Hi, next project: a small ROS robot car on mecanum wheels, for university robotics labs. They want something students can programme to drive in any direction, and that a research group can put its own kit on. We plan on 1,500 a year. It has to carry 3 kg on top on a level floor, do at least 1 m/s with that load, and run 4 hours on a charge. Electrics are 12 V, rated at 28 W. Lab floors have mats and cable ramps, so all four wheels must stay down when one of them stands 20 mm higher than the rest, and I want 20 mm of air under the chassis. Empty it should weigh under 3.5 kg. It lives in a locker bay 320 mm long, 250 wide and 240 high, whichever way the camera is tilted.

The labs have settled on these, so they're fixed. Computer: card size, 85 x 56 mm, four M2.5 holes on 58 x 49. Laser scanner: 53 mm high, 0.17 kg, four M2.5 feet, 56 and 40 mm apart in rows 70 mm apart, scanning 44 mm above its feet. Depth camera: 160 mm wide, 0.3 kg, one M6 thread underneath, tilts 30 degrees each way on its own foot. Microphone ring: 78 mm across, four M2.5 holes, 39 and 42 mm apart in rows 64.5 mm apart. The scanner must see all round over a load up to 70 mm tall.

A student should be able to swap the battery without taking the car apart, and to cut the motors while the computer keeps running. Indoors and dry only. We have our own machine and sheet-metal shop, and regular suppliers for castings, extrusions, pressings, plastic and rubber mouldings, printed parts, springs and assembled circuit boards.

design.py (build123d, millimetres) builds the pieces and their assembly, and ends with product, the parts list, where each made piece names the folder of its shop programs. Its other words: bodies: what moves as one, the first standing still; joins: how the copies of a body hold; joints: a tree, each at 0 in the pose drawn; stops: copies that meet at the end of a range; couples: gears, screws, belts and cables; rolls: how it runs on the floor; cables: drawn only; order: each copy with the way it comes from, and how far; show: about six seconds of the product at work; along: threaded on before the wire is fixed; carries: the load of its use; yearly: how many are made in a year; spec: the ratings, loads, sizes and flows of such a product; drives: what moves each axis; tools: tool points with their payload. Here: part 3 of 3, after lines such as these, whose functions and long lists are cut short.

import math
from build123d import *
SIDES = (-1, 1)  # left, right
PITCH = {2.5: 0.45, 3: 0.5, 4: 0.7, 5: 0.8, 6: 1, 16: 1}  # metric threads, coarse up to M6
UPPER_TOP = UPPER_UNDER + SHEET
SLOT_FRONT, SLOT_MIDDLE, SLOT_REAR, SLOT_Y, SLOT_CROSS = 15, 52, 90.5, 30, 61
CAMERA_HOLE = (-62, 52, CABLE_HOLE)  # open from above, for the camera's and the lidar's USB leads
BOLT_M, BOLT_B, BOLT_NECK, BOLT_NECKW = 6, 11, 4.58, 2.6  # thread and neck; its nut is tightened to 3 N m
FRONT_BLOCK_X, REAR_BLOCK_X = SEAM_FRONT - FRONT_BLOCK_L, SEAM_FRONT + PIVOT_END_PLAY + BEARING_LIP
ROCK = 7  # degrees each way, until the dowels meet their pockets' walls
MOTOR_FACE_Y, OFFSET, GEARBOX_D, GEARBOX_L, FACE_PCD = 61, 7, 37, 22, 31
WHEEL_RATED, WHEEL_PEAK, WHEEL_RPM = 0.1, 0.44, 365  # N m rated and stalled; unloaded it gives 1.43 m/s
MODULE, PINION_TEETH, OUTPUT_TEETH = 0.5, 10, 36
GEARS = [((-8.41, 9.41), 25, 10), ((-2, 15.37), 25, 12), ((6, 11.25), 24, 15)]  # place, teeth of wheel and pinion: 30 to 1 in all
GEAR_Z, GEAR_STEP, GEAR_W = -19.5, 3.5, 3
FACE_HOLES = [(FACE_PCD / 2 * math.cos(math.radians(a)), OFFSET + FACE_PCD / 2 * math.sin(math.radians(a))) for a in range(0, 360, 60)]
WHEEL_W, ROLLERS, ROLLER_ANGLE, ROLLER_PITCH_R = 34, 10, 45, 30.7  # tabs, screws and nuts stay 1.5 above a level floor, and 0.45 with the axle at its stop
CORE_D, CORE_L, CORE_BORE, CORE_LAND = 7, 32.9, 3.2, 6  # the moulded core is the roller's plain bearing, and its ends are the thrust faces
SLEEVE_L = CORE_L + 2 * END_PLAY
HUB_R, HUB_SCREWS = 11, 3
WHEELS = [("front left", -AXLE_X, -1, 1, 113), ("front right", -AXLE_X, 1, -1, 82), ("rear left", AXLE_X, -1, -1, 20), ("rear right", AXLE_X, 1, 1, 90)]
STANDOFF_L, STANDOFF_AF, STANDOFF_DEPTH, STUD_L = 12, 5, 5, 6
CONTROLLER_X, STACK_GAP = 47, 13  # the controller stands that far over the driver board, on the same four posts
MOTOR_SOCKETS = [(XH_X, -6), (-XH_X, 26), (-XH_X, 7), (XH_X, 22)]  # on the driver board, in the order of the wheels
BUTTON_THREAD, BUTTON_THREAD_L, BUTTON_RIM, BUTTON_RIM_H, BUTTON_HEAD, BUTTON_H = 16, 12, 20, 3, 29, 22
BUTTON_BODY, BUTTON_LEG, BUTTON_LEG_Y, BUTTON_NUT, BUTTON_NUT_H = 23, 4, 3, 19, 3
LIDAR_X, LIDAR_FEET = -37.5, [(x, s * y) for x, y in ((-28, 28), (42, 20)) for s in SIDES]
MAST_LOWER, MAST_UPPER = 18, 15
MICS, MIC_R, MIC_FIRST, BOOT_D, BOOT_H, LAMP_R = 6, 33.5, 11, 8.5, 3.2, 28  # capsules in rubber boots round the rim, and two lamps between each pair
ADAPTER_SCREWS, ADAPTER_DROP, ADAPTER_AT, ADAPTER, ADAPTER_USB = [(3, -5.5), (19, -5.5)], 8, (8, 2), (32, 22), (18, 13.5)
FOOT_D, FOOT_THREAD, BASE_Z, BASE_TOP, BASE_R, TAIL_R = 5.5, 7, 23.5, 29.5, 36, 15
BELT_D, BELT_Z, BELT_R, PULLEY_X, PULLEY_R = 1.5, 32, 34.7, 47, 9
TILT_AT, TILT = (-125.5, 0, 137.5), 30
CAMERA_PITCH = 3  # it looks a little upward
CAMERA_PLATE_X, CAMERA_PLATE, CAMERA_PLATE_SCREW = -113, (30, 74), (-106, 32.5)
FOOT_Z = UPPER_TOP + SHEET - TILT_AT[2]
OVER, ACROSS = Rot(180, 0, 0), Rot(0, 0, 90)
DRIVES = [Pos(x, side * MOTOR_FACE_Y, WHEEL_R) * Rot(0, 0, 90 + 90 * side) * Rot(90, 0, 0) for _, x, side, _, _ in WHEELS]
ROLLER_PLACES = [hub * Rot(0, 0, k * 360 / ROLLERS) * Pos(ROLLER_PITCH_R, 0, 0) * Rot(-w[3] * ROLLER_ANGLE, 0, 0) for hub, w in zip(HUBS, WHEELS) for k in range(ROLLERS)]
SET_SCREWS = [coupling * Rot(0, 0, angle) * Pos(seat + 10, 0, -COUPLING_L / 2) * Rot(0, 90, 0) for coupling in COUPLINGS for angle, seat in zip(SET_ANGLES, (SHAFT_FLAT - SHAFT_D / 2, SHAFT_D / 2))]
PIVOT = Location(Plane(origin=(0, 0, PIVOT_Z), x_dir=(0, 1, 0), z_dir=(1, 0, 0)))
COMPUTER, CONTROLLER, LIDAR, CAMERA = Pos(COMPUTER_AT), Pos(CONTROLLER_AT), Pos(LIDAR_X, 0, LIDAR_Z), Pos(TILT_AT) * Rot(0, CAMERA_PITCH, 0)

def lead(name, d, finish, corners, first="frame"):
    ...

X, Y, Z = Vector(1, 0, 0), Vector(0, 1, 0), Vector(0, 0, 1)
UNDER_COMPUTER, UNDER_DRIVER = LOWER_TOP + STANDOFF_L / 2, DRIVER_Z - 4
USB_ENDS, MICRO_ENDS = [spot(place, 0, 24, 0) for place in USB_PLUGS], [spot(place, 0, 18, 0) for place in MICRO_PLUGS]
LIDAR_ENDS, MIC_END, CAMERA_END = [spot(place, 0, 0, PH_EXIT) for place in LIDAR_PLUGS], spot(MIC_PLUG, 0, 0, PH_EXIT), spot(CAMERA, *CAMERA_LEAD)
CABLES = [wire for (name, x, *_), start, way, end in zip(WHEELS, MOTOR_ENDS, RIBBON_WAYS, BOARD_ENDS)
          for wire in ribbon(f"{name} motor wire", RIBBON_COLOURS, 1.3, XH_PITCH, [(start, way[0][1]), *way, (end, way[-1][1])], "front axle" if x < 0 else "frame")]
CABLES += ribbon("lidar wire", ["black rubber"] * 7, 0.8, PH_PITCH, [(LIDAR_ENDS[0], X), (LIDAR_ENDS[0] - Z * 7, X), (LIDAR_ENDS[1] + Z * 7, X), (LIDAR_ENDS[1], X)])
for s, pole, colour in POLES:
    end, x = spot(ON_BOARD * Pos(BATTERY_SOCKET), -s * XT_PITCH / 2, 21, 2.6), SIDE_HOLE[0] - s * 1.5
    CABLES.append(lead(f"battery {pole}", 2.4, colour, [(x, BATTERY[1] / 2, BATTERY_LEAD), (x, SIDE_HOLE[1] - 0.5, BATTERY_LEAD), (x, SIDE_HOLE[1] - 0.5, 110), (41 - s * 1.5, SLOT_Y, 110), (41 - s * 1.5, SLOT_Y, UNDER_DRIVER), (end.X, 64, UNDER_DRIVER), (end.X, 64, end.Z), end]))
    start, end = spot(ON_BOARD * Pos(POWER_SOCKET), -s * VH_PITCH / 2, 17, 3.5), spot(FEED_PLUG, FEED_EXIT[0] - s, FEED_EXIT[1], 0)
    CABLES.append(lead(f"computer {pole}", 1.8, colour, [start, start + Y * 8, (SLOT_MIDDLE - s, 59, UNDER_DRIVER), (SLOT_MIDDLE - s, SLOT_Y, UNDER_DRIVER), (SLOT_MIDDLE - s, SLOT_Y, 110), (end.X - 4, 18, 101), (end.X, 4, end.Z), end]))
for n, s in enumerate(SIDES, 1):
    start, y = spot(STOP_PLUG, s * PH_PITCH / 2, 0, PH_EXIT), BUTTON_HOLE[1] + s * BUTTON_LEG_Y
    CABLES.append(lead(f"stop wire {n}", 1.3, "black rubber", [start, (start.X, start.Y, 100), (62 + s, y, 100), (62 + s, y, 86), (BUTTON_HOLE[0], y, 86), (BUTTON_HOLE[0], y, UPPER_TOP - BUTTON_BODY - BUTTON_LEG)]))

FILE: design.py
CABLES += [  # the spare length lies between the decks
    lead("camera USB", 3, "black rubber", [CAMERA_END, CAMERA_END + X * 14, (CAMERA_HOLE[0] - 2, CAMERA_HOLE[1] - 2, 148), (CAMERA_HOLE[0] - 2, CAMERA_HOLE[1] - 2, 102), (-46, -36, 96), (-8, -40, 86), (-8, 68, USB_ENDS[0].Z), USB_ENDS[0] + Y * 12, USB_ENDS[0]], "camera"),
    lead("microphone USB", 3, "black rubber", [MIC_END, MIC_END - Z * 26, (-34, -32, 101), (-9, -35, 93), (-9, 68, USB_ENDS[1].Z), USB_ENDS[1] + Y * 12, USB_ENDS[1]]),
    lead("lidar USB", 3, "black rubber", [MICRO_ENDS[1], MICRO_ENDS[1] + Y * 20, (CAMERA_HOLE[0] + 3, CAMERA_HOLE[1] + 2, 150), (CAMERA_HOLE[0] + 3, CAMERA_HOLE[1] + 2, 96), (-38, -26, 90), (-13, -31, 84), (-13, 73, USB_ENDS[2].Z), USB_ENDS[2] + Y * 17, USB_ENDS[2]]),
    lead("serial USB", 3, "black rubber", [MICRO_ENDS[0], MICRO_ENDS[0] + Y * 12, (63, 73, UNDER_DRIVER), (63, SLOT_Y - 1, UNDER_DRIVER), (64, SLOT_Y - 1, 107), (70, 69, 100), USB_ENDS[3] + Y * 13, USB_ENDS[3]])]


# ---------------------------------------------------------------- product

def named(piece, first=1, last=None):
    return [f"{piece}-{n}" for n in range(first, (last or first) + 1)]


def of(piece, k, each=1):
    """The copies of a piece that belong to the k-th wheel, drive or roller."""
    return named(piece, k * each + 1, (k + 1) * each)


def axis_of(place):
    return [round(v, 5) for v in place.z_axis.direction]


def put(names, way=None, travel=20):
    return {"put": names, "from": [round(v, 5) for v in way], "travel": travel} if way is not None else {"put": names}


def hinge(name, on_body, place, **more):
    return {"name": name, "type": "hinge", "on": on_body, "moves": name, "at": [round(v, 4) for v in place.position], "axis": axis_of(place), **more}


def thread(d, start, end, male=False):
    return {"male": male, "d": d, "pitch": PITCH[d], "from": list(start), "to": list(end)}


def made(folder, material, finish, **more):
    return {"folder": folder, "material": material, "finish": finish, **more}


def bought(name, material, finish, grams, **more):
    return {"bought": name, "material": material, "finish": finish, "grams": grams, **more}


def brass_post(length, stud=False):
    threads = [thread(2.5, (0, 0, length), (0, 0, length - STANDOFF_DEPTH)), thread(2.5, (0, 0, 0), (0, 0, -STUD_L), True)] if stud else [thread(2.5, (0, 0, length), (0, 0, 0))]
    return bought(f"hexagon standoff M2.5 x {length}, {'male-female' if stud else 'female-female'}, 5 across flats, brass", "brass", "brass", round(0.15 * length + 0.3 * stud, 1), threads=threads)


SHEET_ALLOY, SILVER, BLACK, GREEN = "aluminium 5052-H32", "aluminium", "black plastic", "#1f7a45 plastic"
GEARMOTOR = "gear motor 37 mm with spur gearbox 30:1, 12 V 4 W, 290 rpm, 0.1 N m, 3 A stalled, 13-line Hall encoder"
SCANNER = "360 degree laser scanner RPLIDAR A1 with its DC motor and belt, 5 V 2 W, 12 m"
DEPTH_CAMERA = "depth camera Orbbec Astra, USB 5 V 2.4 W, on its foot with a torque hinge of 0.3 N m"
CARD_COMPUTER = "single-board computer Raspberry Pi 4B, 5 V 3 A, with heat sink and memory card"
SWITCH, TERMINAL, DISPLAY = "slide switch SPDT, 8.6 x 4.4, 2 mm travel, lever 4, right angle, 30 V 0.1 A", "terminal block, 2 poles, 5.08 mm, 16 A", "OLED display module 128 x 64, SPI, 3.3 V"
MICROPHONES, BLUETOOTH = "six-microphone ring board, USB 5 V 1 W", "Bluetooth serial module on a 6-pin header, 3.3 V 40 mA"
STOP_BUTTON = "latching push button for a 16 mm hole, red mushroom head 29 mm, turn to release, normally closed, 30 V 1 A"
EDGING = "rubber grommet strip for sheet of 2 to 2.5 mm"
PIECES = {
    "Upper deck": made("upper_deck", SHEET_ALLOY, SILVER),
    "Rear deck": made("rear_deck", SHEET_ALLOY, SILVER),
    "Axle plate": made("axle_plate", SHEET_ALLOY, SILVER),
    "Lidar plate": made("lidar_plate", SHEET_ALLOY, "#2a2a2c paint"),
    "Camera plate": made("camera_plate", SHEET_ALLOY, SILVER),
    "Battery tray": made("battery_tray", SHEET_ALLOY, SILVER),
    "Battery pad": made("battery_pad", "foam", "black foam"),
    "Deck post": made("deck_post", "brass C360", "nickel"),
    "Front block": made("front_block", "aluminium 6061-T6", SILVER),
    "Rear block": made("rear_block", "aluminium 6061-T6", SILVER),
    "Motor bracket": made("motor_bracket", "steel DC01", "black paint"),
    "Coupling": made("coupling", "aluminium 6061-T6", SILVER),
    "Wheel plate A": made("wheel_plate_a", SHEET_ALLOY, SILVER),
    "Wheel plate B": made("wheel_plate_b", SHEET_ALLOY, SILVER),
    "Wheel spacer": made("wheel_spacer", "acetal (POM)", "white plastic"),
    "Roller tread": made("roller_tread", "rubber NR", "black rubber"),
    "Roller core": made("roller_core", "PA6", "dark grey plastic"),
    "Roller sleeve": made("roller_sleeve", "stainless steel 304", "steel"),
    "Controller board": made("controller_board", "FR4", GREEN),
    "Driver board": made("driver_board", "FR4", "#174d2e plastic"),
    "Pivot bush": bought("flanged composite bush 8 x 10 x 9.5, flange 15", "steel, lined with bronze and PTFE", "tin", 2.6),
    "Pivot bolt": bought("shoulder screw 8 x 40, M6, ISO 7379, 12.9", "alloy steel 12.9", "blackened steel", 23, threads=[thread(BOLT_M, (0, 0, -BOLT_NECKW), (0, 0, -BOLT_B), True)]),
    **{piece: {"bought": size, "finish": "zinc steel"} for piece, size in {
        "Deck screw": "ISO7045 M3x8", "Bracket screw": "ISO7380 M3x6", "Plate screw": "ISO7045 M3x10", "Board screw": "ISO7380 M2.5x6", "Lidar screw": "ISO7380 M2.5x8", "Adapter screw": "ISO7380 M2.5x5",
        "Block screw": "ISO4762 M4x10", "Wheel screw": "ISO4762 M3x40", "Motor screw": "ISO7380 M3x5", "Camera screw": "ISO7380 M6x12", "Set screw": "ISO4026 M4x10",
        "Roller screw": "ISO4762 M2x40", "Roller nut": "ISO10511 M2", "Plate nut": "ISO10511 M3", "Pivot nut": "ISO7040 M6", "Camera washer": "ISO7089 M6", "Tray nut": "CLINCH M3"}.items()},
    "Stop dowel": bought("hardened dowel pin 4 m6 x 14, steel, ISO 8734", "hardened steel, 60 HRC", "ground steel", 1.38),
    "Block dowel": bought("hardened dowel pin 3 m6 x 8, steel, ISO 8734", "hardened steel, 60 HRC", "ground steel", 0.44),
    "Grommet": bought("rubber grommet for a 20 mm hole, 20 x 15, 2 mm panel", "rubber", "black rubber", 2, flexible=True),
    "Round edging": bought(f"{EDGING}, 60 long", "rubber", "black rubber", 0.5, flexible=True),
    "Long edging": bought(f"{EDGING}, 75 long", "rubber", "black rubber", 0.6, flexible=True),
    "Short edging": bought(f"{EDGING}, 53 long", "rubber", "black rubber", 0.4, flexible=True),
    "Open edging": bought(f"{EDGING}, 34 long", "rubber", "black rubber", 0.3, flexible=True),
    "Board post": brass_post(STANDOFF_L),
    "Controller post": brass_post(STACK_GAP, True),
    "Lower mast post": brass_post(MAST_LOWER, True),
    "Upper mast post": brass_post(MAST_UPPER),
    "Adapter post": brass_post(ADAPTER_DROP),
    "Gearbox": bought(GEARMOTOR, "zinc", "zinc steel", 50, threads=[thread(3, (x, y, 0), (x, y, -4)) for x, y in FACE_HOLES]),
    "Output bush": bought(GEARMOTOR, "sintered bronze", "bronze", 1.5),
    "Output shaft": bought(GEARMOTOR, "steel", "steel", 14),
    "First gear": bought(GEARMOTOR, "steel", "steel", 3),
    "Second gear": bought(GEARMOTOR, "steel", "steel", 3),
    "Third gear": bought(GEARMOTOR, "steel", "steel", 3.5),
    "Motor can": bought(GEARMOTOR, "steel", "zinc steel", 21),
    "Motor magnet": bought(GEARMOTOR, "ferrite", "dark grey paint", 6),
    "End bell": bought(GEARMOTOR, "PA6", BLACK, 5),
    "Motor rotor": bought(GEARMOTOR, "steel and copper", "copper", 31),
    "Encoder disc": bought(GEARMOTOR, "ferrite", BLACK, 2),
    "Encoder board": bought(GEARMOTOR, "FR4", GREEN, 3),
    "Encoder socket": bought(GEARMOTOR, "PA6", "white plastic", 1),

    "Lidar base": bought(SCANNER, "ABS", BLACK, 38, threads=[thread(2.5, (x, y, 0), (x, y, FOOT_THREAD)) for x, y in LIDAR_FEET]),
    "Lidar board": bought(SCANNER, "FR4", GREEN, 12),
    "Lidar feed coil": bought(SCANNER, "copper", "copper", 7),
    "Lidar head coil": bought(SCANNER, "copper", "copper", 4),
    "Lidar bearing outer": bought(SCANNER, "bearing steel", "steel", 4),
    "Lidar bearing inner": bought(SCANNER, "bearing steel", "steel", 3),
    "Lidar motor": bought(SCANNER, "steel", "zinc steel", 32),
    "Lidar pulley": bought(SCANNER, "acetal", BLACK, 2),
    "Lidar belt": bought(SCANNER, "rubber", "black rubber", 0.5, flexible=True),
    "Lidar turntable": bought(SCANNER, "ABS", BLACK, 15),
    "Lidar head board": bought(SCANNER, "FR4", BLACK, 9),
    "Lidar optics": bought(SCANNER, "aluminium and glass", BLACK, 28),
    "Lidar cap": bought(SCANNER, "ABS", "#38383a plastic", 14),
    "Lidar cap screw": bought(SCANNER, "steel", "blackened steel", 0.4),
    "Lidar adapter": bought("USB serial adapter board for the laser scanner, 5 V", "FR4", GREEN, 4),
    "Microphone board": bought(MICROPHONES, "FR4", "#39403a plastic", 16),
    "Microphone cover": bought(MICROPHONES, "ABS", "#2c2c2e plastic", 1.8),
    "Microphone capsule": bought(MICROPHONES, "electret capsule in a rubber boot", "black rubber", 0.3),
    "Microphone lamp": bought(MICROPHONES, "PPA", "white plastic", 0.03),
    "Camera foot face": bought(DEPTH_CAMERA, "ABS", "#48484a plastic", 3),
    "Camera foot": bought(DEPTH_CAMERA, "zinc and ABS", "#18181a plastic", 72, threads=[thread(6, (CAMERA_PLATE_X - TILT_AT[0], 0, FOOT_Z), (CAMERA_PLATE_X - TILT_AT[0], 0, FOOT_Z + 7.5))]),
    "Camera shell": bought(DEPTH_CAMERA, "aluminium and ABS", "#38383a plastic", 85),
    "Camera front": bought(DEPTH_CAMERA, "PC", "#2c2c2e plastic", 10),
    "Camera window": bought(DEPTH_CAMERA, "glass", "#77787a plastic", 0.5),
    "Camera grille": bought(DEPTH_CAMERA, "aluminium", SILVER, 0.4),
    "Camera optics": bought(DEPTH_CAMERA, "zinc and glass", "zinc steel", 108),
    "Camera board": bought(DEPTH_CAMERA, "FR4", GREEN, 18),
    "Computer board": bought(CARD_COMPUTER, "FR4", GREEN, 22),
    "Computer heat sink": bought(CARD_COMPUTER, "aluminium", "#2a2a2c paint", 22),
    "Computer header": bought(CARD_COMPUTER, "PBT and brass", BLACK, 3),
    "Computer USB stack": bought(CARD_COMPUTER, "steel", "nickel", 6),
    "Computer network socket": bought(CARD_COMPUTER, "steel", "nickel", 6),
    "Computer power socket": bought(CARD_COMPUTER, "steel", "nickel", 1),
    "Computer display socket": bought(CARD_COMPUTER, "PA6", "white plastic", 1),
    "Memory card": bought(CARD_COMPUTER, "steel", "nickel", 1),
    "Battery": bought("lithium-ion battery pack, 4 x 26650, 14.8 V, 5.1 Ah, 15 A, with protection board and thermistor", "steel-cased cells in a PVC sleeve", "#27358f plastic", 385),
    "Motor socket": bought("connector socket JST XH, 6 poles, side entry, 3 A", "PA6", "white plastic", 1),
    "Terminal block": bought(TERMINAL, "PA6", "#2f78d4 plastic", 0.5),
    "Terminal clamp": bought(TERMINAL, "brass", "tin", 0.6),
    "Main switch": bought(SWITCH, "steel and PA6", BLACK, 0.6),
    "Stop button": bought(STOP_BUTTON, "PA6", BLACK, 9, threads=[thread(BUTTON_THREAD, (0, 0, 0), (0, 0, -BUTTON_THREAD_L), True)]),
    "Stop head": bought(STOP_BUTTON, "PA6", "#c0281e plastic", 8),
    "Stop nut": bought("hexagon nut M16 x 1, 19 across flats, 3 high", "zinc", "nickel", 2.2, threads=[thread(BUTTON_THREAD, (0, 0, 0), (0, 0, BUTTON_NUT_H))]),
    "Stop socket": bought("connector socket JST PH, 2 poles, top entry, 2 A", "PA6", "white plastic", 0.2),
    "Stop plug": bought("connector plug JST PH, 2 poles, 2 A, on the stop button's lead", "PA6", "white plastic", 0.2),
    "Selector knob": bought("trimmer potentiometer 3386P, 10k, with knob", "PBT", BLACK, 1.5),
    "Display socket": bought("pin header, female 1x6, 2.54 mm pitch, 8.5 mm high", "PBT", BLACK, 0.5),
    "Display board": bought(DISPLAY, "FR4", "#3f7fae plastic", 2),
    "Display glass": bought(DISPLAY, "glass", "#aebcd0 plastic", 1.7),
    "Radio socket": bought("pin header, female 1x6, 2.54 mm pitch, 8.5 mm high", "PBT", BLACK, 0.5),
    "Radio board": bought(BLUETOOTH, "FR4", "#3f7fae plastic", 2),
    "Radio shield": bought(BLUETOOTH, "nickel silver", "#8d8f96 paint", 1),
    "Long stack socket": bought("pin header, female 2x5, 2.54 mm pitch, 8.5 mm high, 3 A a pin", "PBT", BLACK, 0.8),
    "Short stack socket": bought("pin header, female 2x4, 2.54 mm pitch, 8.5 mm high, 3 A a pin", "PBT", BLACK, 0.7),
    "Long stack header": bought("pin header, male 2x5, 2.54 mm pitch, pins 8 mm long, 3 A a pin", "PBT and brass", BLACK, 0.7),
    "Short stack header": bought("pin header, male 2x4, 2.54 mm pitch, pins 8 mm long, 3 A a pin", "PBT and brass", BLACK, 0.6),
    "Receiver socket": bought("connector socket JST PH, 6 poles, top entry, 2 A", "PA6", "white plastic", 0.4),
    "Debug socket": bought("connector socket JST PH, 4 poles, top entry, 2 A", "PA6", "white plastic", 0.3),
    "CAN socket": bought("connector socket JST XH, 3 poles, side entry, 3 A", "PA6", "white plastic", 0.6),
    "Battery socket": bought("connector socket XT30PW, 2 poles, 15 A", "PA6", "yellow plastic", 1.3),
    "Power socket": bought("connector socket JST VH, 2 poles, side entry, 10 A", "PA6", "white plastic", 0.6),
    "Serial socket": bought("micro-USB B socket, 1.8 A", "steel", "nickel", 0.3),
    "Motor plug": bought("connector plug JST XH, 6 poles, 3 A, on the motor ribbon", "PA6", "white plastic", 0.6),
    "USB plug": bought("USB plug, USB-A, moulded on its cable, 2 A", "PVC", BLACK, 6),
    "Micro USB plug": bought("USB plug, micro-B, moulded on its cable, 2 A", "PVC", BLACK, 2.5),
    "Lidar plug": bought("connector plug JST PH, 7 poles, 2 A, on the lidar lead", "PA6", "white plastic", 0.4),
    "Microphone plug": bought("connector plug JST PH, 4 poles, 2 A, on its USB cable", "PA6", "white plastic", 0.3),
    "Battery plug": bought("connector plug XT30, 2 poles, 15 A, on the battery lead", "PA6", "yellow plastic", 1.2),
    "Power plug": bought("connector plug JST VH, 2 poles, 10 A, on the power lead", "PA6", "white plastic", 0.7),
    "Computer plug": bought("USB plug, USB-C, angled, moulded on the power lead, 3 A", "PVC", BLACK, 3)}

FAST = ("Gearbox", "Output bush", "Motor can", "End bell", "Encoder board", "Encoder socket")  # a gearmotor's parts that stand still
STAGES = ("First gear", "Second gear", "Third gear")
LIDAR_FAST = [f"Lidar {part}-1" for part in ("base", "board", "feed coil", "bearing outer", "motor", "belt")]
LIDAR_HEAD = [f"Lidar {part}-1" for part in ("turntable", "bearing inner", "head coil", "head board", "optics", "cap")] + named("Lidar cap screw", 1, 3)
CAMERA_BODY = [f"Camera {part}-1" for part in ("shell", "front", "optics", "board")] + named("Camera window", 1, 3) + named("Camera grille", 1, 2)
COMPUTER_PARTS = [f"Computer {part}-1" for part in ("board", "heat sink", "header", "network socket", "power socket", "display socket")] + named("Computer USB stack", 1, 2) + ["Memory card-1"]
SOLDERED = [f"{part}-1" for part in ("Main switch", "Selector knob", "Display socket", "Radio socket", "Debug socket", "Battery socket", "Power socket", "Serial socket")] + named("Receiver socket", 1, 2)
SOLDERED_UNDER = named("Long stack header", 1, 2) + ["Short stack header-1", "CAN socket-1", "Stop socket-1"]
DRIVER_PARTS = named("Long stack socket", 1, 2) + ["Short stack socket-1"] + named("Motor socket", 1, 4)
MICROPHONE_PARTS = ["Microphone board-1", "Microphone cover-1"] + named("Microphone capsule", 1, MICS) + named("Microphone lamp", 1, 2 * MICS)

BODIES = {"frame": ["Rear deck-1"],
          "front axle": ["Axle plate-1", "Front block-1", "Pivot bolt-1", "Pivot nut-1"] + [c for p in ("Block screw", "Block dowel", "Stop dowel") for c in named(p, 1, 2)],
          "lidar head": LIDAR_HEAD, "lidar pulley": ["Lidar pulley-1"], "camera": CAMERA_BODY}
JOINTS = [hinge("front axle", "frame", PIVOT * Pos(0, 0, REAR_BLOCK_X), range=[-ROCK, ROCK], holds_by="load", lifted=True),  # uneven ground rocks it, with all four wheels down
          hinge("lidar head", "frame", LIDAR * Pos(0, 0, BASE_TOP)),
          hinge("lidar pulley", "frame", LIDAR * Pos(PULLEY_X, 0, BASE_TOP)),
          hinge("camera", "frame", CAMERA * Rot(-90, 0, 0), range=[-TILT - CAMERA_PITCH, TILT - CAMERA_PITCH], holds_by=["Camera foot-1", "Camera shell-1"])]
COUPLES = [{"follows": "lidar pulley", "drive": "lidar head", "between": ["Lidar pulley-1", "Lidar turntable-1"], "belt": "Lidar belt-1"}]
DRIVEN = [{"joint": "lidar head", "by": ["Lidar motor-1", "Lidar pulley-1"], "rated": 0.005, "peak": 0.02, "speed": 3600}]
JOINS = [[c, "Rear block-1", "press"] for c in named("Pivot bush", 1, 2) + named("Block dowel", 3, 4)] + [[c, "Front block-1", "press"] for c in named("Stop dowel", 1, 2) + named("Block dowel", 1, 2)]
JOINS += [[c, "Rear deck-1", "glue"] for c in named("Battery pad", 1, 2)] + [[c, "Rear deck-1", "press"] for c in named("Tray nut", 1, 2)]
JOINS += [[c, "Rear deck-1", "snap"] for c in ("Grommet-1", "Round edging-1")] + [[c, "Upper deck-1", "snap"] for c in named("Round edging", 2, 3)]
JOINS += [[c, "Controller board-1", "solder"] for c in SOLDERED + SOLDERED_UNDER + ["Terminal block-1"]] + [[c, "Driver board-1", "solder"] for c in DRIVER_PARTS]
JOINS += [[c, "Computer board-1", "glue" if "sink" in c else "solder"] for c in COMPUTER_PARTS[1:]]
JOINS += [[c, "Microphone board-1", "glue" if "cover" in c else "solder"] for c in MICROPHONE_PARTS[1:]]
JOINS += [[plug, socket, "press"] for plug, socket in [  # their contacts' springs hold them, and they pull out by hand
    *zip(named("Motor plug", 1, 8), named("Encoder socket", 1, 4) + named("Motor socket", 1, 4)), *((f"USB plug-{k + 1}", f"Computer USB stack-{k // 2 + 1}") for k in range(4)),
    ("Micro USB plug-1", "Serial socket-1"), ("Micro USB plug-2", "Lidar adapter-1"), ("Lidar plug-1", "Lidar board-1"), ("Lidar plug-2", "Lidar adapter-1"), ("Microphone plug-1", "Microphone board-1"),
    ("Battery plug-1", "Battery socket-1"), ("Power plug-1", "Power socket-1"), ("Stop plug-1", "Stop socket-1"), ("Computer plug-1", "Computer power socket-1"), ("Display board-1", "Display socket-1"),
    ("Radio board-1", "Radio socket-1")]]
GROUPS, FIT_DRIVES, TYRES = [], [], []

for k, (name, x, side, hand, _) in enumerate(WHEELS):
    wheel, carrier, out = f"{name} wheel", "front axle" if x < 0 else "frame", Y * side
    forward = DRIVES[k] * (OVER if side > 0 else Location())  # a positive turn drives forward
    plates = of("Wheel plate A" if hand > 0 else "Wheel plate B", k // 2, 2)
    case = [f"{part}-{k + 1}" for part in FAST] + of("Motor magnet", k, 2)
    BODIES[carrier] += case + of("Motor bracket", k) + of("Bracket screw", k, 4) + of("Motor screw", k, len(FACE_HOLES)) + of("Motor plug", k)
    BODIES[wheel] = of("Output shaft", k) + of("Coupling", k) + of("Set screw", k, 2) + plates + of("Wheel spacer", k) + of("Wheel screw", k, HUB_SCREWS)
    BODIES[wheel] += [c for part in ("Roller sleeve", "Roller screw", "Roller nut") for c in of(part, k, ROLLERS)]
    JOINTS.append(hinge(wheel, carrier, forward))
    DRIVEN.append({"joint": wheel, "by": of("Motor can", k) + of("Motor rotor", k), "rated": WHEEL_RATED, "peak": WHEEL_PEAK, "speed": WHEEL_RPM * 6})
    # The gear train, from the output back to the rotor
    driver, mate, teeth, train = wheel, f"Output shaft-{k + 1}", OUTPUT_TEETH, []
    for part, (at, wheel_teeth, pinion_teeth) in reversed([("Motor rotor", ((0, OFFSET), 0, PINION_TEETH)), *zip(STAGES, GEARS)]):
        body = f"{name} {part.lower()}"
        BODIES[body] = of(part, k) + (of("Encoder disc", k) if part == "Motor rotor" else [])
        JOINTS.append(hinge(body, carrier, DRIVES[k] * Pos(*at, GEAR_Z) * (OVER if side > 0 else Location())))
        COUPLES.append({"follows": body, "drive": driver, "ratio": -teeth / pinion_teeth, "between": [f"{part}-{k + 1}", mate], "unit": True})
        driver, mate, teeth, train = body, f"{part}-{k + 1}", wheel_teeth, train + BODIES[body]
    # Plates and spacer are screwed to the coupling before the rollers go in
    steps = [put(plates[:1]), put(of("Wheel spacer", k), out, 10), put(plates[1:], out, 10), put(of("Coupling", k), -out, 10), put(of("Wheel screw", k, HUB_SCREWS), out, 42)]
    for n in range(k * ROLLERS, (k + 1) * ROLLERS):
        roller, place = f"{name} roller {n % ROLLERS + 1}", ROLLER_PLACES[n]
        along, core, tread = place.z_axis.direction, f"Roller core-{n + 1}", f"Roller tread-{n + 1}"
        BODIES[roller] = [tread, core]
        JOINTS.append(hinge(roller, wheel, place))
        JOINS.append([tread, core, "overmould"])
        GROUPS.append({"group": roller, "steps": [
            put([core]), put([tread], along, CORE_L + 1), put(of("Roller sleeve", n), along, SLEEVE_L + 1)]})
        steps += [put([f"@{roller}"], place.x_axis.direction, 14), put(of("Roller screw", n), along, 41), put(of("Roller nut", n), -along, 5)]
    GROUPS.append({"group": wheel, "steps": steps})
    GROUPS.append({"group": f"{name} drive", "steps": [
        put(case + train + of("Output shaft", k)), put(of("Motor bracket", k), out, 25), put(of("Motor screw", k, len(FACE_HOLES)), out, 8), put([f"@{wheel}"], out, 18),
        *(put([f"Set screw-{2 * k + n + 1}"], axis_of(SET_SCREWS[2 * k + n]), 14) for n in range(2)), put(of("Motor plug", k), X, 8)]})
    FIT_DRIVES += [put([f"@{name} drive"], -Z, 45), put(of("Bracket screw", k, 4), Z, 8)]
    TYRES.append([wheel, *of("Roller tread", k, ROLLERS)])

# Each lead is threaded, plug first, once both its ends are mounted; the microphone board's goes down the mast hole as the lidar stack is lowered.
ORDER = GROUPS + [
    {"group": "pivot", "steps": [
        put(["Rear block-1"]), put(["Pivot bush-1"], -X, 10), put(["Pivot bush-2"], X, 10), put(named("Block dowel", 3, 4), Z, 7), put(["Pivot bolt-1"], X, 53),
        {"group": "front block", "steps": [put(["Front block-1"]), put(named("Stop dowel", 1, 2), X, 9), put(named("Block dowel", 1, 2), Z, 7)]}, put(["@front block"], -X, 25), put(["Pivot nut-1"], -X, 9)]},
    {"group": "controller", "steps": [
        put(["Controller board-1"]), put(SOLDERED, Z, 10), put(["Terminal block-1"] + named("Terminal clamp", 1, 2), Z, 10), put(SOLDERED_UNDER, -Z, 10)]},
    {"group": "driver", "steps": [put(["Driver board-1"]), put(DRIVER_PARTS, Z, 10)]},
    {"group": "lidar stack", "steps": [
        put(["Lidar plate-1"]), put(named("Upper mast post", 1, 4) + named("Adapter post", 1, 2), -Z, 10), put(named("Board screw", 21, 26), Z, 8),
        {"group": "lidar", "steps": [put(LIDAR_FAST + LIDAR_HEAD + ["Lidar pulley-1"]), put(["Lidar plug-1"], -Z, 6)]}, put(["@lidar"], Z, 20), put(named("Lidar screw", 1, 4), -Z, 8),
        {"group": "adapter", "steps": [put(["Lidar adapter-1"]), put(["Lidar plug-2"], Z, 6), put(["Micro USB plug-2"], Y, 6)]}, put(["@adapter"], -Z, 20), put(named("Adapter screw", 1, 2), -Z, 7),
        put(MICROPHONE_PARTS, -Z, 10), put(named("Lower mast post", 1, 4), -Z, 8), put(["Microphone plug-1"], -Z, 6)]},
    {"group": "upper deck", "steps": [
        put(["Upper deck-1"]), put(["Short edging-2", "Open edging-1"] + named("Long edging", 1, 3) + named("Round edging", 2, 3), Z, 8),
        put(["Stop button-1", "Stop head-1"], Z, 30), put(["Stop nut-1"], -Z, 25),
        put(named("Board post", 5, 8), Z, 10), put(named("Board screw", 9, 12), -Z, 8), put(["@driver"], Z, 10), put(named("Controller post", 1, 4), Z, 8),
        put(["@controller"], Z, 20), put(named("Board screw", 13, 16), Z, 8), put(["Display board-1", "Display glass-1"], Z, 8), put(["Radio board-1", "Radio shield-1"], Z, 8),
        *(put([f"Motor plug-{k + 5}"], X * math.copysign(1, x), 8) for k, (x, _) in enumerate(MOTOR_SOCKETS)), put(["Power plug-1", "Micro USB plug-1"], Y, 10), put(["Stop plug-1"], -Z, 6),
        put(["@lidar stack"], Z, 45), put(named("Board screw", 17, 20), -Z, 8),
        put(["Camera plate-1"], Z, 10), put(named("Plate screw", 1, 2), Z, 12), put(named("Plate nut", 1, 2), -Z, 8),
        put(["Camera foot-1", "Camera foot face-1"] + CAMERA_BODY, Z, 20), put(["Camera washer-1"], -Z, 5), put(["Camera screw-1"], -Z, 14)]},
    put(["Rear deck-1"]), put(named("Tray nut", 1, 2), Z, 5), put(["Grommet-1", "Round edging-1", "Short edging-1"], Z, 8),
    put(named("Board post", 1, 4) + named("Deck post", 1, 4), Z, 10), put(named("Board screw", 1, 4) + named("Deck screw", 1, 4), -Z, 10),
    put(["@pivot"], -Z, 20), put(named("Block screw", 3, 4), Z, 12), put(["Axle plate-1"], Z, 10), put(named("Block screw", 1, 2), Z, 12),
    put(named("Battery pad", 1, 2), -Z, 10), put(["Battery-1"], -Z, 25), put(["Battery tray-1"], -Z, 30), put(named("Bracket screw", 17, 18), -Z, 8),
    *FIT_DRIVES,
    put(COMPUTER_PARTS, Z, 45), put(named("Board screw", 5, 8), Z, 8), put(named("USB plug", 1, 4), Y, 11), put(["Computer plug-1"], X, 8),
    put(["@upper deck"], Z, 20), put(named("Deck screw", 5, 8), Z, 10), put(["Battery plug-1"], Y, 8)]

product = {
    "name": "Mecanum-wheel ROS robot car",
    "yearly": 1500,
    "pieces": PIECES,
    "bodies": BODIES,
    "joins": JOINS,
    "joints": JOINTS,
    "stops": [{"joint": "front axle", "at": s * ROCK, "between": ["Stop dowel-1", "Rear block-1"]} for s in SIDES] + [
        {"joint": "camera", "at": s * TILT - CAMERA_PITCH, "between": ["Camera shell-1", stop]} for s, stop in zip(SIDES, ("Camera foot face-1", "Camera foot-1"))],
    "couples": COUPLES,
    "drives": DRIVEN,
    "rolls": {"along": [-1, 0, 0], "wheels": TYRES},
    # The payload is shared by the upper deck's two free flanks, its middle between the axles: a wheel pair lifts at 6.4 m/s2, and the controller limits starts and braking to 1
    "tools": [{"on": "Upper deck-1", "at": [0, 0, UPPER_TOP], "payload_kg": 3}],
    "carries": [{"on": ["Upper deck-1"], "newtons": 30}],
    "cables": CABLES,
    "order": ORDER,
    "show": [{"move": {"roll": 240, "lidar head": 720}, "seconds": 2},
             {"move": {"camera": 20, "front axle": 5, "lidar head": 1080}, "seconds": 1},
             {"move": {"camera": -15, "front axle": -5, "lidar head": 1440}, "seconds": 1},
             {"move": {"camera": 0, "front axle": 0, "lidar head": 1620}, "seconds": 0.5},
             {"move": {"roll": 0, "lidar head": 2160}, "seconds": 1.5}],
    "spec": {"size": [260, 226, 212], "grams": 3200, "volts": 12, "watts": 28, "run_hours": 4,
             "loads": [{"joint": f"{name} wheel", "newton_metres": WHEEL_PEAK} for name, *_ in WHEELS]}}
